We make small geared drives and want to add a serial bus servo motor for the joints of robot arms and legs.
It must fit the brackets and horns that our customers already use.

1. Volume: 25,000 a year.
2. Torque at 12 V: 2.94 N·m stalled; 0.98 N·m rated (10 kg at 10 mm), held for some minutes at a time. Speed: 270°/s unloaded.
3. Endless rotation, with the output angle known at power-on and read in steps of 0.1° or finer. Free play at the output: 0.5° at most.
4. With the power off, a link can be moved by hand.
5. Supply of 6 to 12.6 V and half-duplex data at 1 Mbit/s share a three-wire chain. Two plugs, three poles at 2.5 mm pitch (ground, supply, data), leave to the rear.
6. The bracket's pocket is 45.5 × 25 mm, with the output axis 10.25 mm from one end. The mounting faces lie 16 mm either side of the mid-plane, with M2 holes in rows 20.5 mm apart: 8.3 and 29.0 mm from the output axis in front, 8.3 and 32.75 mm behind. Between the rows the body may stand 3 mm proud.
7. Links are normally carried on two horns, 19.2 mm across. The driven one takes a 25-tooth, 5.9 mm spline; the free one turns on a 6 mm pivot in line behind. Both are held by M3 screws. Their inner faces lie 14.5 mm in front of the mid-plane and 14.7 mm behind it.
8. Mass: 80 g at most.
9. Dry indoor use, 5 to 40 °C. No sealing class is needed.
10. Works cost: 40 dollars at most, bought parts included.
11. Our finest gear cutter is module 0.3, and we cannot grind bores under 3 mm.

The designer's answer:

**Twenty-nine millimetres between the horns**

The brackets settle the outside. I make the body 45.22 × 24.72 mm, which leaves 0.14 mm all round in the pocket. Between the horn seats I have only 29 mm, and the output shaft, its bearings, the angle sensor and the sockets must all share it.

A motor in line with the output would be the tidiest layout. I need a 17 × 18 mm brushed motor, so 11 mm would remain, and two 3.5 mm bearings leave 4 mm for the whole reduction, the sensor and the walls. That fails. The motor goes beside the output, parallel to it.

The stock motor runs at 15,500 rpm and stalls at 14 mN·m. A ratio of 345:1 gives 45 rpm, or 270°/s. Stall needs 2.94 / 345 = 8.5 mN·m without loss, so the train may lose up to 39%. A worm would reach the ratio in fewer steps, but it tends to lock, and a link must move by hand. I use four spur meshes.

**Folding four meshes into 25 mm**

The last pinion has to stand level with the output gear, and therefore beside the motor. Its pin is 11.2 mm from the output. Add 2.8 mm to its tooth tips, 1.1 mm of wall and 8.7 mm of motor seat, and the motor's axis cannot come much nearer than 24 mm. I set it at 25 mm.

The usual small-servo layout, with the intermediate gears stacked on one middle pin, cannot span that. From a pin at 11.2 mm, 13.8 mm remain to the motor. At module 0.3 with a 9-tooth pinion, that takes an 83-tooth wheel 25 mm across, as wide as the bracket's pocket. So each compound gear has its own pin, and the axes zigzag: 6.3, 8.4, 9.0 and 11.2 mm from motor to output.

The teeth are 9:33, 10:46 and 10:50 at module 0.3, the finest we can cut, then 11:45 at module 0.4. At stall the last mesh carries 2940 / 9 = 327 N along the pitch circle. Over 4.3 mm of face that is 327 / (4.3 × 0.4) = 190 N/mm² before the tooth form is counted, and roughly three times that at the root. At the same radius and width, module 0.3 would add a third.

The output shaft, third wheel and all pinions on pins are therefore case-hardened 16MnCr5. Cut from bar, it bears about 850 N/mm² at the root in long use; the output gear is moulded and may bear less, so its teeth are to be tested at stall. The first two wheels and the motor pinion carry little, so they are cut from 42CrMo4 bar bought at 34 HRC; their thin bodies never see a furnace.

Each wheel has a toothed hole pressed over the turned-down teeth of its pinion. The teeth carry the torque, and only their tips are tight, by 0.015 mm. The gears turn on bought dowel pins, two of 1.5 mm and one of 2 mm, pressed into the case's gear deck and steadied in the front cover. The last pin puts about 260 N on the deck at stall, which is 260 / 3.14 = 83 MPa in shear. Bending governs, with at most 260 × 3.75 / 0.785 = 1,240 MPa; steel at 60 HRC bears about 2,000.

**The output shaft**

Two 686 ball bearings carry it, 11.5 mm apart between centres. They are the open kind, 3.5 mm wide. The shielded kind is 5 mm wide and, starting at the same level, would stand 0.4 mm through the horn seat; dry indoor use lets me do without shields. The normal tooth force is 327 / cos 20° = 348 N, so the lower bearing takes 348 × 7.4 / 11.5 = 224 N from the teeth, against a static rating of 440 N. The outer rings slide, with 0.1 mm of end play, so the case screws cannot load the balls.

Turned from bar, this shaft would waste most of an 18.4 mm blank and still need its spline cut. For the cost aim I have it metal injection moulded, with the spline, gear recess and bore formed by the mould. The gear is then hobbed, the shaft hardened and the journals ground.

**A case that holds the centres**

A case split along the shaft would cut both bearing seats in half. I split it across instead, into a front cover, middle frame and rear cover. The frame carries the motor, the three pins and the lower bearing, and short lips locate both covers. The pin holes are held to 0.02 mm of position, in one holding for each part.

Milling all three from solid would suit a few hundred a year. At 25,000, and with 40 dollars to meet, they are die-cast in A380 and machined on the outside and at seats, lips, holes and thrust faces. The pockets have 3° of draft and 0.8 mm fillets. Most roofs and floors come to about 1 mm.

The motor's boss alone centres it, in a 5 mm hole. The can has 0.2 mm all round, and two M1.6 screws draw its face to the deck, which takes its heat.

**Angle and wires**

A potentiometer has a gap in its track, where an endless turn cannot be read, and a sensor on the motor would lose count of 345 turns at power-off. I put a magnet on the inner end of the output shaft and a 12-bit magnetic chip 1 mm from it: 360 / 4096 = 0.088° a step. Two pegs on the frame centre the board under the shaft.

The board is 1 mm thick and notched round the motor. Its sockets reach 14.4 mm behind the mid-plane, just inside the horn seat, and open through a window to the rear. Two soldered leads pass behind the motor to its tags. The tags reach 15.9 mm back, so the rear cover has a pad 1.9 mm proud of the mounting face.

**Closing it up**

The pins are pressed in first, with the deck backed up. The motor follows from behind with its pinion on. From the front go the output shaft, then the first, third and second gears, since the third wheel overlaps the output gear, and the second wheel overlaps the first and the third. The upper bearing overhangs the third wheel, so it is pressed on after that. Then come the front cover, board, motor leads and rear cover. Four M2 × 22 screws from the front close all three sections, and removing them opens the case for service.

**Against the list**

- Volume: casting, moulding and gear cutting all suit 25,000 a year. Lapping or trying 75,000 pinion bores isn't shown to; that capacity has to be found.
- Stall torque: to be tested. It needs a train at least 61% efficient. Rated torque for minutes: to be tested, since the closed case cannot shed that heat for long. The controller must cut the current, and a raised link would then fall. So it warns the host after 1 s over 2 A, or at 60 °C beside the motor's can, and after 2 s or at 70 °C it shorts the motor, which slows the fall; how much is to be tested. That firmware is still to be written.
- Speed: missed. The ratio gives 270°/s at the motor's nominal speed, with nothing in hand for friction in the train. The motor needs a faster winding, by as much as a trial of the train shows. At 5% more speed its stall current is already 2.7 × 1.05² = 3 A, all that the plugs carry; beyond that the controller must cap it, and the stall torque is to be tested with that cap.
- Rotation, power-on angle and step: met, endless and 0.088°.
- Free play: missed on part of a lot. The teeth give 0.14°. With pins and bearings I estimate a mean of 0.46° and a spread of about 0.1°. The final pinion must fit its pin more closely, since its play reaches the output undivided; how closely has to be worked out, and sorting the bores adds cost.
- Moving by hand: to be tested; nothing in the train locks.
- Supply and data rate: to be tested. Plugs: met, two with three poles at 2.5 mm, facing the rear. But the first carries the whole chain's current, 3 A at most, and one stalled servo takes 2.7 A: how many can share a feed has to be worked out.
- Bracket: the body fits, 45.22 × 24.72 mm and 2.6 mm proud at most, at the pivot. Mounting faces and holes are drawn at your sizes, but the faces' 32 mm, over three painted castings, still needs a tolerance. The 0.14 mm all round must also take the coating and the milling error, and a general tolerance of ±0.3 mm on the length would overrun it. So both sizes are upper limits, with 0.1 mm allowed below them, and each section's outside is centred on its lips within 0.03 mm. Paint of 0.04 mm at most, 0.03 mm of slip at the lips and 2 × 0.03 mm off centre then take 0.13 mm.
- Horns: the spline fits, with 25 teeth on 5.9 mm. The pivot is drawn at a bare 6 mm, which 0.04 mm of paint would make 6.08 mm, so it must be masked and given a running fit. A front cover level with the driven horn's face would rub on it once coated, so the cover lies 0.2 mm lower there, as it does behind. That leaves 0.8 mm of roof over the bearing's outer ring, which bears on a rim 1 mm wide. A pull of 440 N on the horn, as much as the bearing's static rating, bends the roof with at most 440 / (π × 13) × 1 = 10.8 N·mm per millimetre of rim. That is 10.8 × 6 / 0.8² = 101 N/mm², and A380 yields at about 160. With the load shared equally by both, the upper bearing sees about 330 N at stall. A stall load hung 10 mm out on the driven horn alone can put 294 × 16.05 / 11.5 + 124 = 534 N on it, above its rating. That use stays open: it needs the free horn too, or a stronger bearing, and I have yet to ask you which.
- Mass: 72.2 g by the model, against 80 g. The board's small components, solder and grease aren't drawn, so a finished servo has to be weighed.
- Dry indoor use: met; no sealing class is asked, so there are no gaskets. Temperature: to be tested.
- Cost: not costed; quotes and work times must be summed against 40 dollars before release. The castings, the moulded shaft and the stock pins and bearings serve it; the motor with a faster winding may cost more than the stock one.
- Gear cutter: met, module 0.3 at the finest. Small bores: a weak spot. Hardening moves the pinions' bores and we cannot grind them, so they need lapping outside or a trial of every bore on a pin.

The model that follows has none of these changes yet: firmware, motor winding, final pinion, pivot fit and face tolerance. All of them hold up release, the firmware because a falling link can hurt someone, the others because your list is not met without them.

design.py (build123d, millimetres) builds the pieces and their assembly, and ends with product, the parts list, where each made piece names the folder of its shop programs. Its other words: bodies: what moves as one, the first standing still; joins: how the copies of a body hold; joints: a tree, each at 0 in the pose drawn; couples: gears, screws, belts and cables; cables: drawn only; order: each copy with the way it comes from, and how far; show: about six seconds of the product at work; stands: false if it is held, hung or bolted down; mounted: what a wall, door or bench holds; part_of: the larger machine; yearly: how many are made in a year; spec: the ratings, loads, sizes and flows of such a product; drives: what moves each axis; tools: tool points with their payload; tolerances: datums, sizes and fits that matter, by piece. Part 1 of 2:

FILE: design.py
import math
from functools import cache

from build123d import *


# Serial bus servo, 12 V, 2.94 N m stalled, 345:1, with a spline in front and a pivot boss behind.
# Case coordinates: X runs from the output axis toward the motor, Y across, Z along the shaft toward the spline.

# ---- Case, outside. Its three sections are die castings, skimmed to square walls and sharp steps.
LENGTH = 45.22
WIDTH = 24.72  # both +0 / -0.1, and centred on the lips within 0.03, under 0.04 of paint at most
NEAR_X = -10.11
FAR_X = NEAR_X + LENGTH
NEAR_CHAMFER = 2.8
CORNER_R = 2
EDGE = 0.2  # break on the outer edges
SEAM_EDGE = 0.1
FRONT_SEAM_Z = 8.3
REAR_SEAM_Z = -4.6
HORN_SEAT_Z = 14.5  # the driven horn's face in front, and the rear cover behind
FRONT_FLAT_Z = 14.3  # the front cover under the driven horn, clear of it when painted
MOUNT_FACE_Z = 16  # both sides
STEP_X = 5.5
HORN_ROOM_R = 11  # the steps curve round a 19.2 disc horn
PLATEAU_Z = 17.1
PLATEAU_X = 9.6
PLATEAU_W = 13.5
LABEL_X, LABEL_L, LABEL_W, LABEL_T = 22.6, 15, 10, 0.1
LABEL_RECESS, LABEL_MARGIN, LABEL_R = 0.2, 0.3, 0.8
PAD_Z = -17.9
PAD_FOOT_X, PAD_CREST_X, PAD_END_X = 17.3, 19.7, 29.7
PAD_W = 18.5
PAD_R = 0.6
BOSS_D, BOSS_Z = 6, -18.6
LAND_D, LAND_Z = 10, -14.7
WINDOW_X, WINDOW_L, WINDOW_W, WINDOW_R = 13.8, 5.8, 21, 1.1  # takes two Molex 5264 plugs, whose wires leave straight out through the bracket's opening
CHANNEL_W = 12

# ---- Threads: diameter, pitch, tap drill, clearance drill. A thread's length is that of its full form.
M1_6 = (1.6, 0.35, 1.25, 1.8)
M2 = (2, 0.4, 1.6, 2.2)
M3 = (3, 0.5, 2.5, 3.4)
TAP_LEAD, TAP_ROOM = 2.5, 2  # pitches of the tap's lead beyond the full thread, and of drilled hole beyond the tap

MOUNT_Y = 10.25
MOUNT_X = 8.3
FRONT_MOUNTS = [(x, s * MOUNT_Y) for x in (MOUNT_X, MOUNT_X + 20.7) for s in (1, -1)]
REAR_MOUNTS = [(x, s * MOUNT_Y) for x in (MOUNT_X, MOUNT_X + 24.45) for s in (1, -1)]
MOUNT_THREAD_L = 3.2
MOUNT_BOSS_R = 1.8

# ---- Case screws: M2 pan heads to JIS B 1111, from the front into the rear cover
HEAD_D, HEAD_H = 3.5, 1.2  # at the low limit of the standard's 1.3
FAR_SCREWS = [(FAR_X - 2.25, s * MOUNT_Y) for s in (1, -1)]
NEAR_SCREWS = [(-7, s * 9.3) for s in (1, -1)]
CASE_SCREWS = NEAR_SCREWS + FAR_SCREWS
CASE_SCREW_L = 22  # engages 3.1 at the far corners and 4.5 at the near ones
NOTCH_R, NOTCH_BLEND = 2.15, 1.2
COUNTERBORE_D, COUNTERBORE_Z = 3.8, 12.9
FAR_THREAD_L, NEAR_THREAD_L = 3.5, 5

# ---- Case, inside. It stays as cast but for the seats; pockets, bosses and ribs have their sizes at the seam, and taper from there
DRAFT, CAST_R, CORE_REACH = 3, 0.8, 4  # degrees; fillet round each floor; how far a core runs on past its mouth
WELL_R, CAST_WELL_R = 9.4, 9.15  # round the output gear, where the frame is milled out
ROOM_Y, ROOM_X, ROOM_CHAMFER = 11, 33.75, 5.2
POCKET_R, SMALL_POCKET_R = 2.1, 1.5
LIP_T, LIP_H, LIP_X, LIP_PLAY = 0.65, 0.8, -4.4, 0.02
REBATE_H, REBATE_X = LIP_H + 0.2, -5.5
LEAD_IN = 0.3
FRONT_BOSS_Z = 9.9  # the front cover's bosses for the bearing and the mounting holes
CEILING_Z = 11.7  # its bosses for the gear pins, and their ribs
EAVES_X, EAVES_Z = 7.4, 13.3  # pockets under its horn seat
VAULT_X, VAULT_STEP_X, VAULT_W, VAULT_Z = 10.4, 27, 14.8, 15
CROWN_X, CROWN_L, CROWN_W, CROWN_Z = 28.8, 8.2, 11.2, 15.6
PIN_BOSS_R, BEARING_BOSS_R, RIB_W, WEB_T = 2.1, 7.4, 1.2, 0.7
DECK_Z = 6.1  # gear deck over the motor
WELL_Z = 1.5  # gear deck under the output gear
UNDERDECK_Z, HOLLOW_Z = -2.4, 0.4  # its back at the seats, and between them
HOLLOW_ARCS = [(80, 22), (258, 42)]  # start and sweep of the pockets beside the bearing's boss
COLLAR_R, COLLAR_END_X, COLLAR_W = 9.8, 21.4, 10  # wall round the motor, and the part of it that props the board
BAY_R, BAY_Z, BAY_NOSE_R = 8.3, 3.8, 0.6  # the motor's bay, before its seat is milled
POST_R, PEG_POST_R = 2, 1.5
REAR_FLOOR_Z, REAR_BOSS_Z = -13.5, -10.3
MOTOR_FLOOR_X, MOTOR_FLOOR_Z = 13.5, -15
TAIL_X, TAIL_L, TAIL_W, TAIL_Z = 24.4, 8.6, 16.4, -16.9

# ---- Motor. Its boss alone centres it: the can and both screws have play.
MOTOR_AT = (25, 0)
MOTOR_D, MOTOR_L, MOTOR_Z = 17, 18, 4.1
MOTOR_BORE_D, MOTOR_BORE_Z = 17.4, -12  # milled through the frame, and on into the rear cover's end wall
MOTOR_CAP_L = 2.5
ARMATURE_D, ARMATURE_L, ARMATURE_Z, COMMUTATOR_D, COMMUTATOR_L = 10.6, 9.5, -3.4, 3.4, 3
MOTOR_BOSS_D, MOTOR_BOSS_H = 5, 1.2
MOTOR_SHAFT_D, MOTOR_SHAFT_L = 1.5, 4.5
MOTOR_SCREW_R, MOTOR_SCREW_ANGLE, MOTOR_THREAD_L = 6, 75, 2.8
MOTOR_SCREW_L, MOTOR_SCREW_Z, MOTOR_COUNTERBORE_D = 3, 5.2, 3.5
SMALL_HEAD_D, SMALL_HEAD_H = 3.2, 1.3  # ISO 7045, M1.6
TAG_Y, TAG_W, TAG_T, TAG_H, TAG_EYE_D = 6, 1.5, 0.3, 2, 0.8  # two solder tags on the brush cap

# ---- Gearing: module, pinion teeth, wheel teeth, and the shift that the pinion gains and the wheel loses
STAGES = [
    (0.3, 9, 33, 0.45),  # 0.3 is the finest hob
    (0.3, 10, 46, 0.4),
    (0.3, 10, 50, 0.4),
    (0.4, 11, 45, 0.45),
]
PINIONS = [(m, pinion, shift) for m, pinion, wheel, shift in STAGES]
WHEELS = [(m, wheel, -shift) for m, pinion, wheel, shift in STAGES]
CENTRES = [m * (pinion + wheel) / 2 for m, pinion, wheel, shift in STAGES]
RATIOS = [wheel / pinion for m, pinion, wheel, shift in STAGES]  # 345 in all
PRESSURE_ANGLE = 20
ROOT_ROUND = 0.33  # in modules
BACKLASH = 0.008  # off each tooth; 0.14 degrees at the output, and 0.33 with the play on the pins
THIRD_AXIS_ANGLE = -14
WHEEL_WIDTHS = [1.2, 1.5, 2.3, 4.3]
OUTPUT_GEAR_Z = 2.1
MOTOR_PINION_L, MOTOR_PINION_D = 2, 3.5  # topped, for a tip land of 0.1
MOTOR_PINION_BORE, MOTOR_PINION_MOUTH = MOTOR_SHAFT_D - 0.02, 0.15  # an H7 press fit, tight on every h6 shaft
# A wheel's toothed hole presses on the ground tips of its pinion's seat; flanks and roots are free, so the teeth find each other first
TIP_PRESS, FLANK_PLAY, ROOT_PLAY = 0.015, 0.01, 0.1
SEAT_TAPER, WHEEL_MOUTH, WHEEL_MOUTH_ANGLE = 0.15, 0.1, 120

# ---- Gear pins: ISO 8734 dowels, pressed into the deck and steadied by the front cover. Play is the gear's bore over the nominal size, before its wheel is pressed on
SMALL_PIN = {"d": 1.5, "length": 10, "play": 0.03, "deck_z": DECK_Z, "foot_z": MOTOR_Z + 0.1, "hole_z": MOTOR_Z}  # the motor's face closes their holes
FINAL_PIN = {"d": 2, "length": 14, "play": 0.02, "deck_z": WELL_Z, "foot_z": -0.9, "hole_z": -1.4}  # at stall 260 N at the deck, 170 N at the cover, and 83 MPa of shear
PIN_PRESS, PIN_SLIP = 0.005, 0.05  # over the nominal size: the m6 pin and the cover's hole; the deck's hole is H7
PIN_ROOM, PIN_MOUTH, PIN_LEAD, PIN_LEAD_ANGLE = 0.5, 0.2, 0.3, 15  # blind hole beyond a pin's end; lead-ins of hole and pin
PIN_POSITION = 0.02
THRUST_R, THRUST_H = 1.9, 0.3  # milled lands round the pins

END_PLAY = 0.25  # twice what its sizes can stray together
COLLAR_L, BORE_MOUTH = 0.15, 0.1
BORE_BAND = [0, 0.017]  # under and over the size of the hardened bore
SMALL_PINION = {"gear": PINIONS[1], "pin": SMALL_PIN, "teeth_l": 2.8, "seat_d": 3.2, "seat_l": WHEEL_WIDTHS[1], "collar_d": 2.4}
FINAL_PINION = {"gear": PINIONS[3], "pin": FINAL_PIN, "teeth_l": 4.7, "seat_d": 4.7, "seat_l": WHEEL_WIDTHS[2], "collar_d": 3.5}

BEARING_BORE, BEARING_D, BEARING_W = 6, 13, 3.5
JOURNAL_D = BEARING_BORE + 0.005  # k5; the outer rings slide in H7 seats
SHAFT_PLAY = 0.1  # along the axis, so that the case screws cannot load the balls
INNER_RING_D, OUTER_RING_BORE = 8, 11
UPPER_BEARING_Z, LOWER_BEARING_Z = FRONT_BOSS_Z, -1.6
UPPER_SEAT_Z = UPPER_BEARING_Z + BEARING_W + SHAFT_PLAY
BEARING_RELIEF_D, BEARING_RELIEF_H = 11, 0.15
SHAFT_HOLE_D = 6.2
HUB_D, HUB_FILLET = 6.6, 0.5
SPLINE_D, SPLINE_TEETH, SPLINE_TIP_Z = 5.9, 25, 17.9  # the 25T servo horn spline
SPLINE_ROOT_D, SPLINE_CHAMFER = 5.3, 0.25
SPLINE_Z, SPLINE_DRAFT = HORN_SEAT_Z, 0.25  # it is moulded
HORN_THREAD_L = 4.8
RECESS_D, RECESS_H = 14.4, 3.1
SHAFT_BORE_D, SHAFT_BORE_Z = 4.2, 9.5  # keeps the moulded wall even, and centres the magnet carrier
MOULD_DRAFT = 0.5  # degrees, on the shaft's hub, recess and bore

# ---- Encoder, board and sockets. Places are in case coordinates.
BOARD_Z, BOARD_T = -7.5, 1  # its face toward the gears
BOARD_GAP, BOARD_END_X, BOARD_NOTCH_R, BOARD_CORNER_R = 0.4, 20.6, 8.9, 0.6
BOARD_SCREWS = [(8.4, s * 8.1) for s in (1, -1)]
BOARD_SCREW_L, BOARD_THREAD_L = 4, 3.4
PEGS = [(-7.4, 0), (5.2, BOARD_SCREWS[0][1])]  # they centre the angle sensor on the output axis
PEG_HOLE_D, PEG_H = 1.5, 0.8
PEG_D = PEG_HOLE_D - 0.06
LEAD_PADS = [(18, -7.4), (19.2, -9.3)]
LEAD_HOLE_D, LEAD_D = 0.6, 0.7  # 28 AWG
LEAD_Z, LEAD_BEND_R, LEAD_RUN = -14.5, 2.1, 3.5  # between the brush cap and the cover's floor; the last stretch runs square to the tag
SENSOR_L, SENSOR_W, SENSOR_H = 4.9, 3.9, 1.6  # SOIC-8
SENSOR_SPAN, SENSOR_PITCH = 6, 1.27
AIR_GAP = 1
MAGNET_D, MAGNET_H = 6, 2.5
MAGNET_Z = BOARD_Z + SENSOR_H + AIR_GAP
CARRIER_D, CARRIER_L, CARRIER_EDGE = 7.6, LOWER_BEARING_Z - MAGNET_Z, 0.2
GLUE_PLAY = 0.1
MAGNET_POCKET_D = MAGNET_D + GLUE_PLAY
SPIGOT_D, SPIGOT_L = SHAFT_BORE_D - GLUE_PLAY, 2.5
SOCKET_L, SOCKET_W, SOCKET_H, SOCKET_WALL, SOCKET_FLOOR, SOCKET_KEY = 9.9, 4.9, 5.9, 0.6, 1.3, 1  # Molex 5267-03A
SOCKET_PITCH, SOCKET_PIN_D, SOCKET_HOLE_D, SOCKET_TAIL, SOCKET_PIN_OFFSET = 2.5, 0.7, 0.85, 3.2, 0.65
SOCKETS = [(WINDOW_X - SOCKET_PIN_OFFSET, s * 5.1) for s in (1, -1)]  # middle pins
INSULATOR_T, INSULATOR_W, INSULATOR_X, INSULATOR_GAP = 0.2, 14, 10.4, 1.4
INSULATOR_HOLE_D = 4  # passes the tip of the rear horn's M3 x 6

UP = (Align.CENTER, Align.CENTER, Align.MIN)
DOWN = (Align.CENTER, Align.CENTER, Align.MAX)
FROM_X = (Align.MIN, Align.CENTER)


def polar(radius, degrees, about=(0, 0)):
    return about[0] + radius * math.cos(math.radians(degrees)), about[1] + radius * math.sin(math.radians(degrees))


def heading(start, end):
    return math.degrees(math.atan2(end[1] - start[1], end[0] - start[0]))


# The gear axes zigzag from the output to the motor
THIRD_AT = polar(CENTRES[3], THIRD_AXIS_ANGLE)
SECOND_AT = polar(CENTRES[2], 0, THIRD_AT)
SPAN = math.dist(SECOND_AT, MOTOR_AT)
FIRST_AXIS_ANGLE = heading(SECOND_AT, MOTOR_AT) + math.degrees(math.acos((CENTRES[1] ** 2 + SPAN**2 - CENTRES[0] ** 2) / (2 * CENTRES[1] * SPAN)))
FIRST_AT = polar(CENTRES[1], FIRST_AXIS_ANGLE, SECOND_AT)
GEAR_PINS = [(SMALL_PIN, [FIRST_AT, SECOND_AT]), (FINAL_PIN, [THIRD_AT])]
MOTOR_SCREWS = [polar(MOTOR_SCREW_R, MOTOR_SCREW_ANGLE + turn, MOTOR_AT) for turn in (0, 180)]


# ---- Teeth
def tip_d(gear):
    module, teeth, shift = gear
    return module * (teeth + 2 + 2 * shift)


def root_d(gear):
    module, teeth, shift = gear
    return module * (teeth - 2.5 + 2 * shift)


def flank(gear, inner_d, outer_d, thinner):
    """Radius and half the tooth's angle along one involute flank, which is radial inside the base circle."""
    module, teeth, shift = gear
    pressure = math.radians(PRESSURE_ANGLE)
    base = module * teeth / 2 * math.cos(pressure)
    at_base = (math.pi / 2 + 2 * shift * math.tan(pressure) - thinner / module) / teeth + math.tan(pressure) - pressure
    first, last = (math.sqrt(max((d / 2 / base) ** 2 - 1, 0)) for d in (inner_d, outer_d))
    rolls = [first + (last - first) * k / 4 for k in range(5)]
    involute = [(base * math.hypot(1, roll), math.degrees(at_base - roll + math.atan(roll))) for roll in rolls]
    return ([(inner_d / 2, math.degrees(at_base))] if inner_d / 2 < base else []) + involute


@cache
def toothed(gear, inner_d=None, outer_d=None, thinner=BACKLASH):
    """The outline of a spur gear with round roots, a tooth on +X."""
    module, teeth, _ = gear
    root = inner_d or root_d(gear)
    side = flank(gear, root + 2 * ROOT_ROUND * module, outer_d or tip_d(gear), thinner)
    (foot_r, foot), (tip, land), pitch = side[0], side[-1], 360 / teeth
    with BuildLine() as tooth:
        for hand in (-1, 1):
            points = [polar(r, hand * half) for r, half in side]
            Spline(points[-5:])
            if len(points) > 5:
                Line(points[:2])
        CenterArc((0, 0), tip, -land, 2 * land)
        ThreePointArc(polar(foot_r, foot), polar(root / 2, pitch / 2), polar(foot_r, pitch - foot))
    with BuildSketch() as outline:
        make_face([edge.rotate(Axis.Z, k * pitch) for k in range(teeth) for edge in tooth.edges()])
    return outline.sketch


def hole_sizes(pinion):
    """Minor and major diameter and tooth thinning of the hole that is pressed over a pinion's turned-down teeth."""
    return root_d(pinion["gear"]) + ROOT_PLAY, pinion["seat_d"] - TIP_PRESS, BACKLASH - FLANK_PLAY


def pin_tip(pin):
    return pin["foot_z"] + pin["length"]


def pinion_length(pinion):
    return CEILING_Z - pinion["pin"]["deck_z"] - 2 * THRUST_H - END_PLAY


# ---- Outlines of the case
def corners(sketch, test):
    return [v for v in sketch.vertices() if test(v.X, abs(v.Y))]


def mirrored(half):
    return half + [(x, -y) for x, y in reversed(half) if y]


@cache
def case_outline():
    side = WIDTH / 2
    with BuildSketch() as outline:
        Polygon(*mirrored([(FAR_X, side), (NEAR_X + NEAR_CHAMFER, side), (NEAR_X, side - NEAR_CHAMFER)]), align=None)
        fillet(outline.vertices(), CORNER_R)
    return outline.sketch


@cache
def room_outline(grown=0, nose=WELL_R):
    """The room inside all three sections; it passes inside the corner screws."""
    apex = nose * math.sqrt(2)
    with BuildSketch() as room:
        Polygon(*mirrored([(ROOM_X, ROOM_Y - ROOM_CHAMFER), (ROOM_X - ROOM_CHAMFER, ROOM_Y), (ROOM_Y - apex, ROOM_Y), (-apex, 0)]), align=None)
        fillet(corners(room, lambda x, y: y > 1), POCKET_R)
        fillet(corners(room, lambda x, y: y < 1), nose)
        if grown:
            offset(amount=grown)
    return room.sketch


@cache
def lip_outline():
    """The locating lip stops short of the thin wall by the output gear."""
    with BuildSketch() as lip:
        add(room_outline(LIP_T))
        with Locations((LIP_X, 0)):
            Rectangle(LENGTH, WIDTH, align=FROM_X, mode=Mode.INTERSECT)
    return lip.sketch


@cache
def rebate_outline():
    with BuildSketch() as rebate:
        add(room_outline(LIP_T + LIP_PLAY))
        with Locations((REBATE_X, 0)):
            Rectangle(LENGTH, WIDTH, align=FROM_X, mode=Mode.INTERSECT)
        fillet(corners(rebate, lambda x, y: x < LIP_X), POCKET_R)
    return rebate.sketch


@cache
def mount_face_outline(front):
    with BuildSketch() as face:
        add(case_outline())
        with Locations((STEP_X, 0)):
            Rectangle(LENGTH, 2 * WIDTH, align=FROM_X, mode=Mode.INTERSECT)
        Circle(HORN_ROOM_R, mode=Mode.SUBTRACT)
        if front:
            for x, y in FAR_SCREWS:
                with Locations((x + 2 * NOTCH_R, y + math.copysign(2 * NOTCH_R, y))):
                    RectangleRounded(6 * NOTCH_R, 6 * NOTCH_R, NOTCH_R, mode=Mode.SUBTRACT)
            fillet(corners(face, lambda x, y: x > LABEL_X and y > WIDTH / 2 - 0.01), NOTCH_BLEND)
        else:
            Rectangle(WINDOW_X, CHANNEL_W, align=FROM_X, mode=Mode.SUBTRACT)
            add(window_outline(), mode=Mode.SUBTRACT)
    return face.sketch


@cache
def plateau_outline():
    with BuildSketch() as plateau:
        with Locations((PLATEAU_X, 0)):
            Rectangle(FAR_X - PLATEAU_X, PLATEAU_W, align=FROM_X)
        Circle(HORN_ROOM_R, mode=Mode.SUBTRACT)
    return plateau.sketch


def rounded_box(x, length, width, radius):
    with BuildSketch() as box:
        with Locations((x, 0)):
            RectangleRounded(length, width, radius)
    return box.sketch


def window_outline():
    return rounded_box(WINDOW_X, WINDOW_L, WINDOW_W, WINDOW_R)


def label_outline(margin=0):
    return rounded_box(LABEL_X, LABEL_L + 2 * margin, LABEL_W + 2 * margin, LABEL_R + margin)


def tail_outline():
    return rounded_box(TAIL_X, TAIL_L, TAIL_W, POCKET_R)


def crown_outline():
    return rounded_box(CROWN_X, CROWN_L, CROWN_W, POCKET_R)


@cache
def pad_outline():
    with BuildSketch() as pad:
        with Locations((PAD_FOOT_X, 0)):
            Rectangle(PAD_END_X - PAD_FOOT_X, PAD_W, align=FROM_X)
        fillet(corners(pad, lambda x, y: x > PAD_CREST_X), PAD_R)
    return pad.sketch


def with_round_corners(pockets, radius=SMALL_POCKET_R):
    """Pockets with round corners, less those that are too small for a core."""
    with BuildSketch() as rounded:
        for pocket in pockets.faces():
            if pocket.area > 8 * radius**2:
                add(Face(pocket.outer_wire().offset_2d(-radius).offset_2d(radius)))
    return rounded.sketch


def rib(start, end):
    SlotCenterPoint([(a + b) / 2 for a, b in zip(start, end)], end, RIB_W, mode=Mode.SUBTRACT)


@cache
def ceiling_outline():
    """The front cover's room round the bosses of the bearing and the mounting holes."""
    with BuildSketch() as ceiling:
        add(room_outline())
        Circle(BEARING_BOSS_R, mode=Mode.SUBTRACT)
        with Locations(*FRONT_MOUNTS):
            Circle(MOUNT_BOSS_R, mode=Mode.SUBTRACT)
        rib((0, 0), (NEAR_X, 0))
    return with_round_corners(ceiling.sketch)


@cache
def eaves_outline():
    """Pockets on both sides of the bearing's boss."""
    with BuildSketch() as eaves:
        add(ceiling_outline())
        with Locations((EAVES_X, 0)):
            Rectangle(LENGTH, WIDTH, align=FROM_X, mode=Mode.SUBTRACT)
    return with_round_corners(eaves.sketch)


@cache
def vault_outline():
    """Pockets in the front cover, on both sides of the rib that ties the gear pins' bosses."""
    with BuildSketch() as vault:
        with Locations((VAULT_X, 0)):
            Rectangle(VAULT_STEP_X - VAULT_X, 2 * ROOM_Y, align=FROM_X)
            Rectangle(ROOM_X - VAULT_X, VAULT_W, align=FROM_X)
        add(ceiling_outline(), mode=Mode.INTERSECT)
        Circle(HORN_ROOM_R + WEB_T, mode=Mode.SUBTRACT)
        with Locations(FIRST_AT, SECOND_AT, THIRD_AT):
            Circle(PIN_BOSS_R, mode=Mode.SUBTRACT)
        rib(THIRD_AT, SECOND_AT)
        rib(SECOND_AT, FIRST_AT)
        with Locations((FIRST_AT[0] - PIN_BOSS_R, VAULT_W / 2)):
            Rectangle(LENGTH, WIDTH, align=Align.MIN, mode=Mode.SUBTRACT)
    return with_round_corners(vault.sketch)


@cache
def well_outline(posts=False):
    """The room on the output's side of the motor wall; behind the deck it goes round the board's posts."""
    with BuildSketch() as well:
        add(room_outline() if posts else room_outline(nose=CAST_WELL_R))
        with Locations(MOTOR_AT):
            Circle(COLLAR_R, mode=Mode.SUBTRACT)
            Rectangle(LENGTH, WIDTH, align=FROM_X, mode=Mode.SUBTRACT)
        if posts:
            with Locations(((BOARD_SCREWS[0][0] + PEGS[1][0]) / 2, PEGS[1][1] + POST_R)):
                RectangleRounded(BOARD_SCREWS[0][0] - PEGS[1][0] + 2 * POST_R, 4 * POST_R, POST_R, rotation=180, mode=Mode.SUBTRACT)
            SlotCenterPoint((BOARD_SCREWS[1][0], -WIDTH / 2), BOARD_SCREWS[1], 2 * POST_R, mode=Mode.SUBTRACT)
            SlotCenterPoint((NEAR_X, 0), PEGS[0], 2 * PEG_POST_R, mode=Mode.SUBTRACT)
    return with_round_corners(well.sketch)


@cache
def hollow_outline():
    """Pockets in the back of the deck, round the seats of the bearing and the third gear pin."""
    with BuildSketch() as beside_motor:
        add(well_outline(True))
        with Locations((PEGS[1][0], 0)):
            Rectangle(LENGTH, WIDTH, align=FROM_X, mode=Mode.INTERSECT)
        Circle(BEARING_BOSS_R, mode=Mode.SUBTRACT)
        with Locations(THIRD_AT):
            Circle(PIN_BOSS_R, mode=Mode.SUBTRACT)
        for end in (THIRD_AT, PEGS[1], BOARD_SCREWS[1]):
            rib((0, 0), end)
        for end in (MOTOR_AT, BOARD_SCREWS[1]):
            rib(THIRD_AT, end)
    with BuildSketch() as hollow:
        add(with_round_corners(beside_motor.sketch))
        for start, sweep in HOLLOW_ARCS:
            SlotArc(Edge.make_circle(BEARING_BOSS_R + SMALL_POCKET_R, start_angle=start, end_angle=start + sweep), 2 * SMALL_POCKET_R)
    return hollow.sketch


@cache
def bay_outline():
    """The motor's bay; the corners beside and beyond the motor are hollow."""
    with BuildSketch() as bay:
        add(room_outline())
        with Locations((COLLAR_END_X, 0)):
            Rectangle(LENGTH, WIDTH, align=FROM_X, mode=Mode.INTERSECT)
        fillet(corners(bay, lambda x, y: x < COLLAR_END_X + 0.01), POCKET_R)
        with Locations(MOTOR_AT):
            Circle(BAY_R)
        fillet(corners(bay, lambda x, y: abs(x - COLLAR_END_X) < 0.01 and y < BAY_R), BAY_NOSE_R)
    return bay.sketch


@cache
def board_rests():
    """Three posts and a stretch of the motor wall carry the board."""
    with BuildSketch() as rests:
        with Locations(MOTOR_AT):
            Circle(COLLAR_R)
            Circle(BAY_R, mode=Mode.SUBTRACT)
        Rectangle(MOTOR_AT[0], COLLAR_W, align=FROM_X, mode=Mode.INTERSECT)
        SlotCenterPoint([(a + b) / 2 for a, b in zip(BOARD_SCREWS[0], PEGS[1])], PEGS[1], 2 * POST_R)
        with Locations(BOARD_SCREWS[1]):
            Circle(POST_R)
        with Locations(PEGS[0]):
            Circle(PEG_POST_R)
    return rests.sketch


@cache
def rear_floor_outline():
    with BuildSketch() as floor:
        add(room_outline())
        with Locations(*REAR_MOUNTS[:2]):
            Circle(MOUNT_BOSS_R, mode=Mode.SUBTRACT)
    return with_round_corners(floor.sketch)


@cache
def motor_floor_outline():
    with BuildSketch() as floor:
        add(room_outline())
        with Locations((MOTOR_FLOOR_X, 0)):
            Rectangle(LENGTH, WIDTH, align=FROM_X, mode=Mode.INTERSECT)
        fillet(corners(floor, lambda x, y: x < MOTOR_FLOOR_X + 0.01), POCKET_R)
    return floor.sketch


@cache
def board_outline():
    with BuildSketch() as board:
        add(room_outline(-BOARD_GAP))
        with Locations((BOARD_END_X, 0)):
            Rectangle(LENGTH, WIDTH, align=FROM_X, mode=Mode.SUBTRACT)
        with Locations(MOTOR_AT):
            Circle(BOARD_NOTCH_R, mode=Mode.SUBTRACT)
        fillet(corners(board, lambda x, y: x > BOARD_END_X - 0.01), BOARD_CORNER_R)
    return board.sketch


@cache
def insulator_outline():
    with BuildSketch() as sheet:
        add(room_outline(-INSULATOR_GAP))
        with Locations((INSULATOR_X, 0)):
            Rectangle(LENGTH, INSULATOR_W, align=(Align.MAX, Align.CENTER), mode=Mode.INTERSECT)
        fillet(corners(sheet, lambda x, y: y > INSULATOR_W / 2 - 0.01), 1)
        Circle(INSULATOR_HOLE_D / 2, mode=Mode.SUBTRACT)
    return sheet.sketch


# ---- Features
def prism(outline, start, end, edge=0):
    """An outline extruded between two levels, its far rim broken."""
    with BuildPart() as block:
        extrude(Plane.XY.offset(start) * outline, end - start, dir=(0, 0, 1))
        if edge:
            chamfer(block.edges().group_by(Axis.Z)[-1 if end > start else 0], edge)
    return block.part


def drafted(outline, start, end, level, angle=DRAFT):
    """An outline extruded between two levels; it has its size at level, and narrows toward end."""
    with BuildPart() as blocks:
        for face in outline.faces():
            with BuildPart():
                sides = extrude(Plane.XY.offset(start) * face, end - start, dir=(0, 0, 1)).faces().filter_by(Plane.XY, reverse=True)
                draft(sides, Plane((0, 0, level), z_dir=(0, 0, end - start)), angle)
    return blocks.part


def cored(outline, mouth, floor):
    """A cast pocket: it narrows from its mouth, and has a fillet round its floor."""
    with BuildPart() as core:
        add(drafted(outline, mouth - math.copysign(CORE_REACH, floor - mouth), floor, mouth))
        fillet(core.edges().group_by(Axis.Z)[-1 if floor > mouth else 0], CAST_R)
    return core.part


def thrust_land(foot, height):
    return turned([(0, foot), (2 * THRUST_R, foot), (2 * (THRUST_R - abs(height) * math.tan(math.radians(DRAFT))), foot + height), (0, foot + height)])


def turned(profile):
    """A solid of revolution about Z from (diameter, z) corners."""
    with BuildPart() as solid:
        with BuildSketch(Plane.XZ):
            Polygon(*[(d / 2, z) for d, z in profile], align=None)
        revolve(axis=Axis.Z)
    return solid.part


def bore(d, mouth, end, lead_in=0):
    """A flat-bottomed hole from its mouth to its end, with a lead-in."""
    inward = math.copysign(lead_in, end - mouth)
    rim = [(d + 2 * lead_in, mouth)] if lead_in else []
    return turned([(0, mouth), *rim, (d, mouth + inward), (d, end), (0, end)])


def tapped_depth(thread, length):
    return length + TAP_LEAD * thread[1]


def drilled_depth(thread, length):
    return tapped_depth(thread, length) + TAP_ROOM * thread[1]


def tapped(thread, mouth, length):
    """A blind tapped hole; length runs along +Z, or along -Z if it is negative."""
    end, floor = (mouth + math.copysign(depth(thread, abs(length)), length) for depth in (tapped_depth, drilled_depth))
    return turned([(0, mouth), (thread[0], mouth), (thread[0], end), (thread[2], end), (thread[2], floor), (0, floor)])


def cut(tool, places=((0, 0),)):
    with Locations(*places):
        add(tool, mode=Mode.SUBTRACT)


# ---- Case
def front_pockets():
    steps = [(room_outline(), FRONT_BOSS_Z), (ceiling_outline(), CEILING_Z), (eaves_outline(), EAVES_Z), (vault_outline(), VAULT_Z)]
    return [*(cored(outline, FRONT_SEAM_Z, floor) for outline, floor in steps), cored(crown_outline(), VAULT_Z, CROWN_Z)]


def gear_side_pockets():
    return [cored(room_outline(nose=CAST_WELL_R), FRONT_SEAM_Z, DECK_Z), cored(well_outline(), FRONT_SEAM_Z, WELL_Z)]


def board_side_pockets():
    steps = [(well_outline(True), UNDERDECK_Z), (hollow_outline(), HOLLOW_Z), (bay_outline(), BAY_Z)]
    return [cored(outline, REAR_SEAM_Z, floor) for outline, floor in steps]


def rear_pockets():
    steps = [(room_outline(), REAR_BOSS_Z), (rear_floor_outline(), REAR_FLOOR_Z), (motor_floor_outline(), MOTOR_FLOOR_Z)]
    return [*(cored(outline, REAR_SEAM_Z, floor) for outline, floor in steps), cored(tail_outline(), MOTOR_FLOOR_Z, TAIL_Z)]


def make_front_cover():
    with BuildPart() as cover:
        add(prism(case_outline(), FRONT_SEAM_Z, FRONT_FLAT_Z, EDGE))
        add(prism(mount_face_outline(True), FRONT_SEAM_Z, MOUNT_FACE_Z, EDGE))
        add(prism(plateau_outline(), FRONT_SEAM_Z, PLATEAU_Z, EDGE))
        chamfer(cover.edges().group_by(Axis.Z)[0], SEAM_EDGE)
        cut(prism(label_outline(LABEL_MARGIN), PLATEAU_Z, PLATEAU_Z - LABEL_RECESS))
        # gear room
        for pocket in front_pockets():
            cut(pocket)
        cut(prism(rebate_outline(), FRONT_SEAM_Z, FRONT_SEAM_Z + REBATE_H))
        # seats for the upper bearing and the gear pins
        cut(bore(BEARING_D, FRONT_BOSS_Z, UPPER_SEAT_Z, LEAD_IN))
        cut(bore(BEARING_RELIEF_D, UPPER_SEAT_Z, UPPER_SEAT_Z + BEARING_RELIEF_H))
        cut(bore(SHAFT_HOLE_D, UPPER_SEAT_Z, HORN_SEAT_Z))
        for pin, places in GEAR_PINS:
            with Locations(*places):
                add(thrust_land(CEILING_Z, -THRUST_H))
            cut(bore(pin["d"] + PIN_SLIP, CEILING_Z - THRUST_H, pin_tip(pin) + PIN_ROOM, PIN_MOUTH), places)
        # screws
        cut(bore(M2[3], HORN_SEAT_Z, FRONT_SEAM_Z), CASE_SCREWS)
        cut(bore(COUNTERBORE_D, HORN_SEAT_Z, COUNTERBORE_Z), NEAR_SCREWS)
        cut(tapped(M2, MOUNT_FACE_Z, -MOUNT_THREAD_L), FRONT_MOUNTS)
    return cover.part


def make_middle_frame():
    front, rear = FRONT_SEAM_Z + LIP_H, REAR_SEAM_Z - LIP_H
    with BuildPart() as frame:
        add(prism(case_outline(), REAR_SEAM_Z, FRONT_SEAM_Z))
        chamfer(frame.edges().group_by(Axis.Z)[0] + frame.edges().group_by(Axis.Z)[-1], SEAM_EDGE)
        add(prism(lip_outline(), FRONT_SEAM_Z, front, EDGE))
        add(prism(lip_outline(), REAR_SEAM_Z, rear, EDGE))
        for pocket in gear_side_pockets() + board_side_pockets():
            cut(pocket)
        # gear side
        cut(bore(2 * WELL_R, front, WELL_Z + THRUST_H))
        cut(bore(BEARING_D, WELL_Z, LOWER_BEARING_Z, LEAD_IN))
        cut(bore(BEARING_RELIEF_D, LOWER_BEARING_Z, UNDERDECK_Z))
        for pin, places in GEAR_PINS:
            with Locations(*places):
                add(thrust_land(pin["deck_z"], THRUST_H))
            cut(bore(pin["d"], pin["deck_z"] + THRUST_H, pin["hole_z"], PIN_MOUTH), places)
        # board side
        add(drafted(board_rests(), REAR_SEAM_Z, BOARD_Z, REAR_SEAM_Z))
        with Locations(*PEGS):
            add(turned([(0, BOARD_Z), (PEG_D, BOARD_Z), (PEG_D, BOARD_Z - PEG_H + EDGE), (PEG_D - 2 * EDGE, BOARD_Z - PEG_H), (0, BOARD_Z - PEG_H)]))
        cut(tapped(M1_6, BOARD_Z, BOARD_THREAD_L), BOARD_SCREWS)
        # motor pocket; the boss in the deck centres the pinion
        cut(bore(MOTOR_BORE_D, BOARD_Z, MOTOR_Z, LEAD_IN), [MOTOR_AT])
        cut(bore(MOTOR_BOSS_D, MOTOR_Z, DECK_Z, LEAD_IN), [MOTOR_AT])
        cut(bore(M1_6[3], DECK_Z, MOTOR_Z), MOTOR_SCREWS)
        cut(bore(MOTOR_COUNTERBORE_D, DECK_Z, MOTOR_SCREW_Z), MOTOR_SCREWS)
        cut(bore(M2[3], front, rear), CASE_SCREWS)
    return frame.part


def make_rear_cover():
    with BuildPart() as pad:
        add(prism(pad_outline(), -HORN_SEAT_Z, PAD_Z))
        split(bisect_by=Plane((PAD_FOOT_X, 0, -MOUNT_FACE_Z), z_dir=(-MOUNT_FACE_Z - PAD_Z, 0, PAD_CREST_X - PAD_FOOT_X)))
        rim = [e for e in pad.edges() if e.bounding_box().max.Z < -MOUNT_FACE_Z + 0.01]
        chamfer([e for e in rim if e.bounding_box().max.X > PAD_CREST_X + 0.01 or abs(e.center().Y) > 1], EDGE)
    with BuildPart() as cover:
        add(prism(case_outline(), REAR_SEAM_Z, -HORN_SEAT_Z, EDGE))
        add(prism(mount_face_outline(False), REAR_SEAM_Z, -MOUNT_FACE_Z, EDGE))
        chamfer(cover.edges().group_by(Axis.Z)[-1], SEAM_EDGE)
        add(pad.part)
        # pivot for the free horn, on its thrust land
        add(turned([(0, -HORN_SEAT_Z), (LAND_D, -HORN_SEAT_Z), (LAND_D, LAND_Z), (BOSS_D, LAND_Z), (BOSS_D, BOSS_Z + EDGE), (BOSS_D - 2 * EDGE, BOSS_Z), (0, BOSS_Z)]))
        cut(bore(M3[0], BOSS_Z, REAR_FLOOR_Z))
        # room for the board and the motor's tail
        for pocket in rear_pockets():
            cut(pocket)
        cut(prism(rebate_outline(), REAR_SEAM_Z, REAR_SEAM_Z - REBATE_H))
        cut(bore(MOTOR_BORE_D, REAR_SEAM_Z, MOTOR_BORE_Z), [MOTOR_AT])
        cut(prism(window_outline(), REAR_FLOOR_Z + CAST_R, -MOUNT_FACE_Z))
        # screws
        cut(tapped(M2, REAR_SEAM_Z, -NEAR_THREAD_L), NEAR_SCREWS)
        cut(tapped(M2, REAR_SEAM_Z, -FAR_THREAD_L), FAR_SCREWS)
        cut(tapped(M2, -MOUNT_FACE_Z, MOUNT_THREAD_L), REAR_MOUNTS)
    return cover.part


# ---- Gear train
def taper(length):
    """What the mould's draft takes off a diameter over a length."""
    return 2 * length * math.tan(math.radians(MOULD_DRAFT))


def shaft_profile(stock=0):
    """The output shaft behind and in front of its gear; as moulded, the journals have stock and draft."""
    gear_top, shoulder = OUTPUT_GEAR_Z + WHEEL_WIDTHS[3], LOWER_BEARING_Z + BEARING_W
    end, root = JOURNAL_D + stock, JOURNAL_D + stock + taper(BEARING_W) * bool(stock)
    rear = [(end - 2 * LEAD_IN, LOWER_BEARING_Z), (end, LOWER_BEARING_Z + LEAD_IN), (root, shoulder), (HUB_D, shoulder), (HUB_D + taper(gear_top - shoulder), gear_top)]
    front = [(HUB_D + taper(UPPER_BEARING_Z - gear_top), gear_top), (HUB_D, UPPER_BEARING_Z), (root, UPPER_BEARING_Z), (end, SPLINE_Z - LEAD_IN), (SPLINE_D, SPLINE_Z)]
    return [(0, LOWER_BEARING_Z), *rear, *front, (0, SPLINE_Z)]


def spline():
    depth = (SPLINE_D - SPLINE_ROOT_D) / 2 + 0.05
    with BuildSketch() as section:
        Circle(SPLINE_D / 2)
        with PolarLocations(SPLINE_ROOT_D / 2, SPLINE_TEETH):  # 90 degree vees
            Polygon((0, 0), (depth, -depth), (depth, depth), align=None, mode=Mode.SUBTRACT)
    with BuildPart() as teeth:
        add(drafted(section.sketch, SPLINE_Z, SPLINE_TIP_Z, SPLINE_Z, SPLINE_DRAFT))
        cut(turned([(SPLINE_D, SPLINE_TIP_Z - SPLINE_CHAMFER), (SPLINE_D, SPLINE_TIP_Z), (SPLINE_D - 2 * SPLINE_CHAMFER, SPLINE_TIP_Z)]))
    return teeth.part


def shaft_body(gear, stock=0):
    """Journals, hub, gear, recess, spline and the wide end of the bore, all of which the mould forms."""
    floor = OUTPUT_GEAR_Z + RECESS_H
    with BuildPart() as shaft:
        add(gear)
        cut(turned([(0, OUTPUT_GEAR_Z), (RECESS_D, OUTPUT_GEAR_Z), (RECESS_D - taper(RECESS_H), floor), (0, floor)]))
        add(turned(shaft_profile(stock)))
        rings = [e for e in shaft.edges().filter_by(GeomType.CIRCLE) if HUB_D < 2 * e.radius < RECESS_D and e.arc_center.Z > floor - 0.01 and e.is_closed]
        fillet(rings, HUB_FILLET)
        add(spline())
        mouth = [(0, LOWER_BEARING_Z), (SHAFT_BORE_D + 2 * LEAD_IN, LOWER_BEARING_Z), (SHAFT_BORE_D, LOWER_BEARING_Z + LEAD_IN)]
        cut(turned([*mouth, (SHAFT_BORE_D - taper(SHAFT_BORE_Z - LOWER_BEARING_Z), SHAFT_BORE_Z), (0, SHAFT_BORE_Z + SHAFT_BORE_D / 2)]))
    return shaft.part


def make_output_shaft():
    with BuildPart() as shaft:
        add(shaft_body(prism(toothed(WHEELS[3]), OUTPUT_GEAR_Z, OUTPUT_GEAR_Z + WHEEL_WIDTHS[3])))
        cut(bore(M3[2], SPLINE_TIP_Z, SHAFT_BORE_Z))
        cut(bore(M3[0], SPLINE_TIP_Z, SPLINE_TIP_Z - tapped_depth(M3, HORN_THREAD_L)))
    return shaft.part


def pinion_profile(pinion, stock=0):
    """A pinion as turned, from the collar by its teeth, at z = 0, to the collar by its wheel seat."""
    collar, seat, tip = pinion["collar_d"], pinion["seat_d"] + stock, tip_d(pinion["gear"])
    step = COLLAR_L + pinion["teeth_l"]
    end = step + pinion["seat_l"]
    lower = [(collar, 0), (collar, COLLAR_L), (tip, COLLAR_L)]
    wheel_seat = [(tip, step), (seat, step), (seat, end - LEAD_IN), (seat - 2 * SEAT_TAPER, end)]
    return lower, wheel_seat, [(collar, end), (collar, pinion_length(pinion))]


def bored_pinion(pinion):
    _, wheel_seat, _ = pinion_profile(pinion)
    step, end, length = wheel_seat[0][1], wheel_seat[-1][1], pinion_length(pinion)
    with BuildPart() as gear:
        add(prism(toothed(pinion["gear"]), COLLAR_L, end))
        cut(turned([*wheel_seat[1:], (HUB_D, end), (HUB_D, step)]))  # the wheel's seat, its shoulder and its lead-in
        Cylinder(pinion["collar_d"] / 2, length, align=UP)
        for mouth in (0, length):
            cut(bore(pinion["pin"]["d"] + pinion["pin"]["play"], mouth, length / 2, BORE_MOUTH))
    return gear.part


def make_small_pinion():
    return bored_pinion(SMALL_PINION)


def make_final_pinion():
    return bored_pinion(FINAL_PINION)


def wheel_mouth(pinion):
    """Rim and point of the countersink that leads the pinion's teeth into a wheel."""
    rim = pinion["seat_d"] + 2 * WHEEL_MOUTH
    return (rim, 0), (0, rim / 2 / math.tan(math.radians(WHEEL_MOUTH_ANGLE / 2)))


def wheel(stage, pinion):
    with BuildPart() as disc:
        with BuildSketch():
            add(toothed(WHEELS[stage]))
            add(toothed(pinion["gear"], *hole_sizes(pinion)), mode=Mode.SUBTRACT)
        extrude(amount=WHEEL_WIDTHS[stage])
        cut(turned([(0, 0), *wheel_mouth(pinion)]))
    return disc.part


def make_first_wheel():
    return wheel(0, SMALL_PINION)


def make_second_wheel():
    return wheel(1, SMALL_PINION)


def make_third_wheel():
    return wheel(2, FINAL_PINION)


def make_motor_pinion():
    with BuildPart() as pinion:
        add(prism(toothed(PINIONS[0], outer_d=MOTOR_PINION_D), 0, MOTOR_PINION_L))
        cut(bore(MOTOR_PINION_BORE, 0, MOTOR_PINION_L, MOTOR_PINION_MOUTH))
    return pinion.part


# ---- Encoder and electrics
def carrier_profile():
    """The cup for the magnet and the spigot for the shaft, from the axis round to the axis."""
    top = CARRIER_L + SPIGOT_L
    pocket = [(0, MAGNET_H), (MAGNET_POCKET_D, MAGNET_H), (MAGNET_POCKET_D, CARRIER_EDGE), (MAGNET_POCKET_D + 2 * CARRIER_EDGE, 0)]
    cup = [(CARRIER_D - 2 * CARRIER_EDGE, 0), (CARRIER_D, CARRIER_EDGE), (CARRIER_D, CARRIER_L)]
    return [*pocket, *cup, (SPIGOT_D, CARRIER_L), (SPIGOT_D, top - LEAD_IN), (SPIGOT_D - 2 * LEAD_IN, top), (0, top)]


def make_magnet_carrier():
    return turned(carrier_profile())


def from_behind(places):
    """Places in the board's own coordinates; its top faces the rear cover."""
    return [(x, -y) for x, y in places]


def socket_pins():
    return [(x, y + k * SOCKET_PITCH) for x, y in SOCKETS for k in (-1, 0, 1)]


def make_control_board():
    with BuildPart() as board:
        with BuildSketch():
            add(board_outline())
            for places, d in ((BOARD_SCREWS, M1_6[3]), (socket_pins(), SOCKET_HOLE_D), (LEAD_PADS, LEAD_HOLE_D), (PEGS, PEG_HOLE_D)):
                with Locations(*from_behind(places)):
                    Circle(d / 2, mode=Mode.SUBTRACT)
        extrude(amount=BOARD_T)
    return board.part


def make_insulator():
    with BuildPart() as sheet:
        extrude(insulator_outline(), INSULATOR_T, dir=(0, 0, 1))
    return sheet.part


# ---- Bought parts
def make_label():
    with BuildPart() as label:
        extrude(label_outline(), LABEL_T)
    return label.part


def make_motor():
    with BuildPart() as motor:
        Cylinder(MOTOR_D / 2, MOTOR_L - MOTOR_CAP_L, align=DOWN)
        fillet(motor.edges().group_by(Axis.Z)[-1], 0.6)  # drawn can
        Cylinder(MOTOR_D / 2 - 0.4, MOTOR_L, align=DOWN)  # brush cap
        Cylinder(MOTOR_BOSS_D / 2 - 0.01, MOTOR_BOSS_H, align=UP)
        with Locations((0, 0, -MOTOR_L)):
            Cylinder(MOTOR_BOSS_D / 2, MOTOR_BOSS_H, align=DOWN)
            with GridLocations(0, 2 * TAG_Y, 1, 2):  # solder tags
                Box(TAG_T, TAG_W, TAG_H, align=DOWN)
        with Locations((0, 0, LEAD_Z - MOTOR_Z)):
            with GridLocations(0, 2 * TAG_Y, 1, 2):
                Cylinder(TAG_EYE_D / 2, TAG_T, rotation=(0, 90, 0), mode=Mode.SUBTRACT)
        cut(bore(MOTOR_SHAFT_D + 0.04, MOTOR_BOSS_H, -MOTOR_L - MOTOR_BOSS_H))
        cut(bore(ARMATURE_D + 0.6, ARMATURE_Z + 0.2, ARMATURE_Z - ARMATURE_L - COMMUTATOR_L - 0.2))  # between the magnets
        with PolarLocations(MOTOR_SCREW_R, 2, MOTOR_SCREW_ANGLE):
            Cylinder(M1_6[0] / 2, MOTOR_THREAD_L, align=DOWN, mode=Mode.SUBTRACT)
    return motor.part


def make_motor_rotor():
    with BuildPart() as rotor:
        with Locations((0, 0, MOTOR_SHAFT_L)):
            Cylinder(MOTOR_SHAFT_D / 2, MOTOR_SHAFT_L + MOTOR_L + MOTOR_BOSS_H, align=DOWN)
        chamfer(rotor.edges().group_by(Axis.Z)[-1], 0.15)
        with Locations((0, 0, ARMATURE_Z)):
            Cylinder(ARMATURE_D / 2, ARMATURE_L, align=DOWN)
            Cylinder(COMMUTATOR_D / 2, ARMATURE_L + COMMUTATOR_L, align=DOWN)
    return rotor.part


def dowel(pin):
    """It stands on its leading end, which goes into the deck."""
    d = pin["d"] + PIN_PRESS
    tip = d - 2 * PIN_LEAD * math.tan(math.radians(PIN_LEAD_ANGLE))
    with BuildPart() as rod:
        add(turned([(0, 0), (tip, 0), (d, PIN_LEAD), (d, pin["length"]), (0, pin["length"])]))
        fillet(rod.edges().group_by(Axis.Z)[-1], PIN_MOUTH)
    return rod.part


def make_small_pin():
    return dowel(SMALL_PIN)


def make_final_pin():
    return dowel(FINAL_PIN)


def bearing_ring(inside, outside, rim):
    with BuildPart() as ring:
        Cylinder(outside / 2, BEARING_W, align=UP)
        Cylinder(inside / 2, BEARING_W, align=UP, mode=Mode.SUBTRACT)
        chamfer([e for e in ring.edges().filter_by(GeomType.CIRCLE) if abs(e.radius - rim / 2) < 0.01], 0.15)
    return ring.part


def make_bearing_inner_ring():
    return bearing_ring(BEARING_BORE, INNER_RING_D, BEARING_BORE)


def make_bearing_outer_ring():
    with BuildPart() as ring:
        add(bearing_ring(OUTER_RING_BORE, BEARING_D, BEARING_D))
        add(turned([(INNER_RING_D + 0.1, 0.3), (OUTER_RING_BORE, 0.3), (OUTER_RING_BORE, BEARING_W - 0.3), (INNER_RING_D + 0.1, BEARING_W - 0.3)]))
    return ring.part


def make_magnet():
    with BuildPart() as magnet:
        Cylinder(MAGNET_D / 2, MAGNET_H, align=UP)
        chamfer(magnet.edges().filter_by(GeomType.CIRCLE), 0.15)
    return magnet.part


def make_angle_sensor():
    with BuildPart() as chip:
        with Locations((0, 0, 0.1)):
            Box(SENSOR_W, SENSOR_L, SENSOR_H - 0.1, align=UP)
        with GridLocations(SENSOR_SPAN - 0.8, SENSOR_PITCH, 2, 4):
            Box(0.8, 0.4, 0.2, align=UP)
        with GridLocations(SENSOR_W + 0.5, SENSOR_PITCH, 2, 4):
            with Locations((0, 0, 0.1)):
                Box(0.5, 0.4, 0.8, align=UP)
    return chip.part

def make_bus_socket():
    with BuildPart() as socket:
        with BuildSketch() as body:
            with Locations((SOCKET_PIN_OFFSET, 0)):
                Rectangle(SOCKET_W, SOCKET_L)
            chamfer(body.vertices().group_by(Axis.X)[0].sort_by(Axis.Y)[0], SOCKET_KEY)  # keys the plug
        extrude(amount=SOCKET_H)
        with BuildSketch(Plane.XY.offset(SOCKET_FLOOR)):
            add(body.sketch)
            offset(amount=-SOCKET_WALL)
        extrude(amount=SOCKET_H, mode=Mode.SUBTRACT)
        with Locations((0, 0, -SOCKET_TAIL)):
            with GridLocations(0, SOCKET_PITCH, 1, 3):
                Cylinder(SOCKET_PIN_D / 2, SOCKET_TAIL + SOCKET_H - 1, align=UP)
    return socket.part


def cross_recess(top, span, depth):
    for turn in (0, 90):
        with BuildSketch(Plane.XZ.rotated((0, 0, turn))) as wing:
            Polygon((-span / 2, top), (-span / 6, top - depth), (span / 6, top - depth), (span / 2, top), align=None)
        extrude(wing.sketch, span / 9, both=True, mode=Mode.SUBTRACT)


def shank(d, length):
    return [(0, -length), (0.8 * d, -length), (d, 0.1 * d - length)]


def pan_screw(d, length, head_d, head_h):
    with BuildPart() as screw:
        add(turned([*shank(d, length), (d, 0), (head_d, 0), (head_d, head_h), (0, head_h)]))
        fillet(screw.edges().group_by(Axis.Z)[-1], 0.6 * head_h)
        cross_recess(head_h, 0.6 * head_d, 0.8 * head_h)
    return screw.part


def make_case_screw():
    return pan_screw(M2[0], CASE_SCREW_L, HEAD_D, HEAD_H)


def make_board_screw():
    return pan_screw(M1_6[0], BOARD_SCREW_L, SMALL_HEAD_D, SMALL_HEAD_H)


def make_motor_screw():
    return pan_screw(M1_6[0], MOTOR_SCREW_L, SMALL_HEAD_D, SMALL_HEAD_H)


STAND = Location((0, 0, FAR_X), (0, 90, 0))


def place(at=(0, 0), z=0, turn=0, flipped=False):
    return STAND * Location((*at, z), (0, 0, turn)) * Rotation(180 * flipped, 0, 0)


def point(at, z):
    return [z, at[1], FAR_X - at[0]]


def meshing_turn(stage, wheel_at, wheel_turn, pinion_at):
    """The angle at which a pinion's teeth fall into its wheel's gaps."""
    line = heading(wheel_at, pinion_at)
    return line + 180 + (line - wheel_turn) * RATIOS[stage] + 180 / PINIONS[stage][1]


THIRD_TURN = meshing_turn(3, (0, 0), 0, THIRD_AT)
SECOND_TURN = meshing_turn(2, THIRD_AT, THIRD_TURN, SECOND_AT)
FIRST_TURN = meshing_turn(1, SECOND_AT, SECOND_TURN, FIRST_AT)
MOTOR_TURN = meshing_turn(0, FIRST_AT, FIRST_TURN, MOTOR_AT)
SHOULDER = THRUST_H + END_PLAY / 2
SMALL_SEAT, FINAL_SEAT = (SHOULDER + COLLAR_L + pinion["teeth_l"] for pinion in (SMALL_PINION, FINAL_PINION))
BOARD_BACK_Z = BOARD_Z - BOARD_T

if __name__ == "__main__":
    small_pinion, small_pin, socket = make_small_pinion(), make_small_pin(), make_bus_socket()
    inner_ring, outer_ring = make_bearing_inner_ring(), make_bearing_outer_ring()
    case_screw, board_screw, motor_screw = make_case_screw(), make_board_screw(), make_motor_screw()
    assembly = Compound(children=[
        place() * make_middle_frame(),  # Middle frame-1
        place() * make_front_cover(),  # Front cover-1
        place() * make_rear_cover(),  # Rear cover-1
        place() * make_output_shaft(),  # Output shaft-1
        *[place(z=z) * inner_ring for z in (LOWER_BEARING_Z, UPPER_BEARING_Z)],  # Bearing inner ring
        *[place(z=z) * outer_ring for z in (LOWER_BEARING_Z, UPPER_BEARING_Z)],  # Bearing outer ring
        place(THIRD_AT, WELL_Z + SHOULDER, THIRD_TURN) * make_final_pinion(),  # Final pinion-1
        place(THIRD_AT, WELL_Z + FINAL_SEAT, THIRD_TURN) * make_third_wheel(),  # Third wheel-1
        place(FIRST_AT, CEILING_Z - SHOULDER, FIRST_TURN, True) * small_pinion,  # Small pinion-1
        place(FIRST_AT, CEILING_Z - SMALL_SEAT, FIRST_TURN, True) * make_first_wheel(),  # First wheel-1
        place(SECOND_AT, DECK_Z + SHOULDER, SECOND_TURN) * small_pinion,  # Small pinion-2
        place(SECOND_AT, DECK_Z + SMALL_SEAT, SECOND_TURN) * make_second_wheel(),  # Second wheel-1
        *[place(at, SMALL_PIN["foot_z"]) * small_pin for at in (FIRST_AT, SECOND_AT)],  # Small pin
        place(THIRD_AT, FINAL_PIN["foot_z"]) * make_final_pin(),  # Final pin-1
        place(MOTOR_AT, MOTOR_Z) * make_motor(),  # Motor-1
        place(MOTOR_AT, MOTOR_Z) * make_motor_rotor(),  # Motor rotor-1
        place(MOTOR_AT, MOTOR_Z + MOTOR_SHAFT_L - MOTOR_PINION_L, MOTOR_TURN) * make_motor_pinion(),  # Motor pinion-1
        *[place(at, MOTOR_SCREW_Z) * motor_screw for at in MOTOR_SCREWS],  # Motor screw
        place(z=MAGNET_Z) * make_magnet_carrier(),  # Magnet carrier-1
        place(z=MAGNET_Z) * make_magnet(),  # Encoder magnet-1
        place(z=BOARD_Z, flipped=True) * make_control_board(),  # Control board-1
        place(z=BOARD_Z) * make_angle_sensor(),  # Angle sensor-1
        *[place(at, BOARD_BACK_Z, flipped=True) * socket for at in SOCKETS],  # Bus socket
        *[place(at, BOARD_BACK_Z, flipped=True) * board_screw for at in BOARD_SCREWS],  # Board screw
        place(z=REAR_FLOOR_Z) * make_insulator(),  # Insulator-1
        place(z=PLATEAU_Z - LABEL_RECESS) * make_label(),  # Label-1
        *[place(at, FRONT_FLAT_Z) * case_screw for at in FAR_SCREWS],  # Case screw
        *[place(at, COUNTERBORE_Z) * case_screw for at in NEAR_SCREWS],  # Case screw
    ])

CASE_ALLOY, CARRIER_ALLOY, GEAR_STEEL = "aluminium A380", "aluminium 5052-H32", "case-hardening steel 16MnCr5"
TEMPERED_STEEL = "alloy steel 42CrMo4"  # bar bought at 34 HRC, for the lightly loaded fast gears, so that their thin bodies stay true
CASE_FINISH = "#26272a matt paint"
MOTOR = "brushed DC motor 17 x 18, iron core, 12 V, 15500 rpm, stall 2.7 A and 0.014 N m, with two solder tags, suppressed by a ring varistor"
BEARING = "open ball bearing 686, 6 x 13 x 3.5"
FRONT, REAR = [1, 0, 0], [-1, 0, 0]
RATED_NM, STALL_NM = 0.981, 2.94  # 10 and 30 kg cm


def copies(name, *numbers):
    return [f"{name}-{n}" for n in numbers]


def screw(name, thread, length, grams):
    threads = [{"male": True, "d": thread[0], "pitch": thread[1], "from": [0, 0, 0], "to": [0, 0, -length]}]
    return {"bought": name, "material": "steel", "finish": "blackened steel", "grams": grams, "threads": threads}


def hinge(name, at):
    return {"name": name, "type": "hinge", "on": "case", "moves": name, "at": point(at, 0), "axis": FRONT}


def put(names, way, travel=30):
    return {"put": names, "from": way, "travel": travel}


def compound_gear(name, pinion, wheel_copy, way):
    return {"group": name, "steps": [{"put": [pinion]}, put([wheel_copy], way, 8)]}


def dowel_pin(pin, grams):
    return {"bought": f"hardened dowel pin {pin['d']} m6 x {pin['length']}, steel, ISO 8734", "material": "hardened steel, 60 HRC", "finish": "ground steel", "grams": grams}


def pin_tolerances(seam, lip, level):
    """Each pin's hole is held to the others and to the lip, from the same holding."""
    datums = [[FAR_X - 0.4, 0, seam], [LABEL_X, ROOM_Y + lip, seam + LIP_H / 4], [ROOM_X + lip, 0, seam + LIP_H / 4]]
    return {"general": "ISO 2768-mK", "datums": datums, "features": [{"at": [*at, level(pin)], "size": "H7", "position": PIN_POSITION} for pin, places in GEAR_PINS for at in places]}


def bore_tolerance(length, band):
    return {"features": [{"at": [0, 0, length / 2], "size": band}]}


def motor_lead(pad, hand, colour):
    """From a pad of the board, rearward beside the motor and over its brush cap into the eye of a tag; it is soldered at both ends."""
    eye = (MOTOR_AT[0], hand * TAG_Y)
    course = heading(pad, (eye[0] - LEAD_RUN, eye[1]))
    across = polar(1, course)
    way = [
        (point(pad, BOARD_BACK_Z), REAR),
        (point(pad, LEAD_Z + LEAD_BEND_R), REAR),
        (point(polar(LEAD_BEND_R, course, pad), LEAD_Z), [0, across[1], -across[0]]),
        (point(eye, LEAD_Z), [0, 0, -1]),
    ]
    return {"d": LEAD_D, "finish": colour, "through": [["case", *station] for station in way]}


PINS = [*copies("Small pin", 1, 2), "Final pin-1"]

product = {
    "name": "Serial bus servo, 12 V, 30 kg cm, aluminium case",
    "yearly": 25000,
    "part_of": "robot arm or leg",
    "stands": False,
    "mounted": ["Front cover-1", "Rear cover-1"],
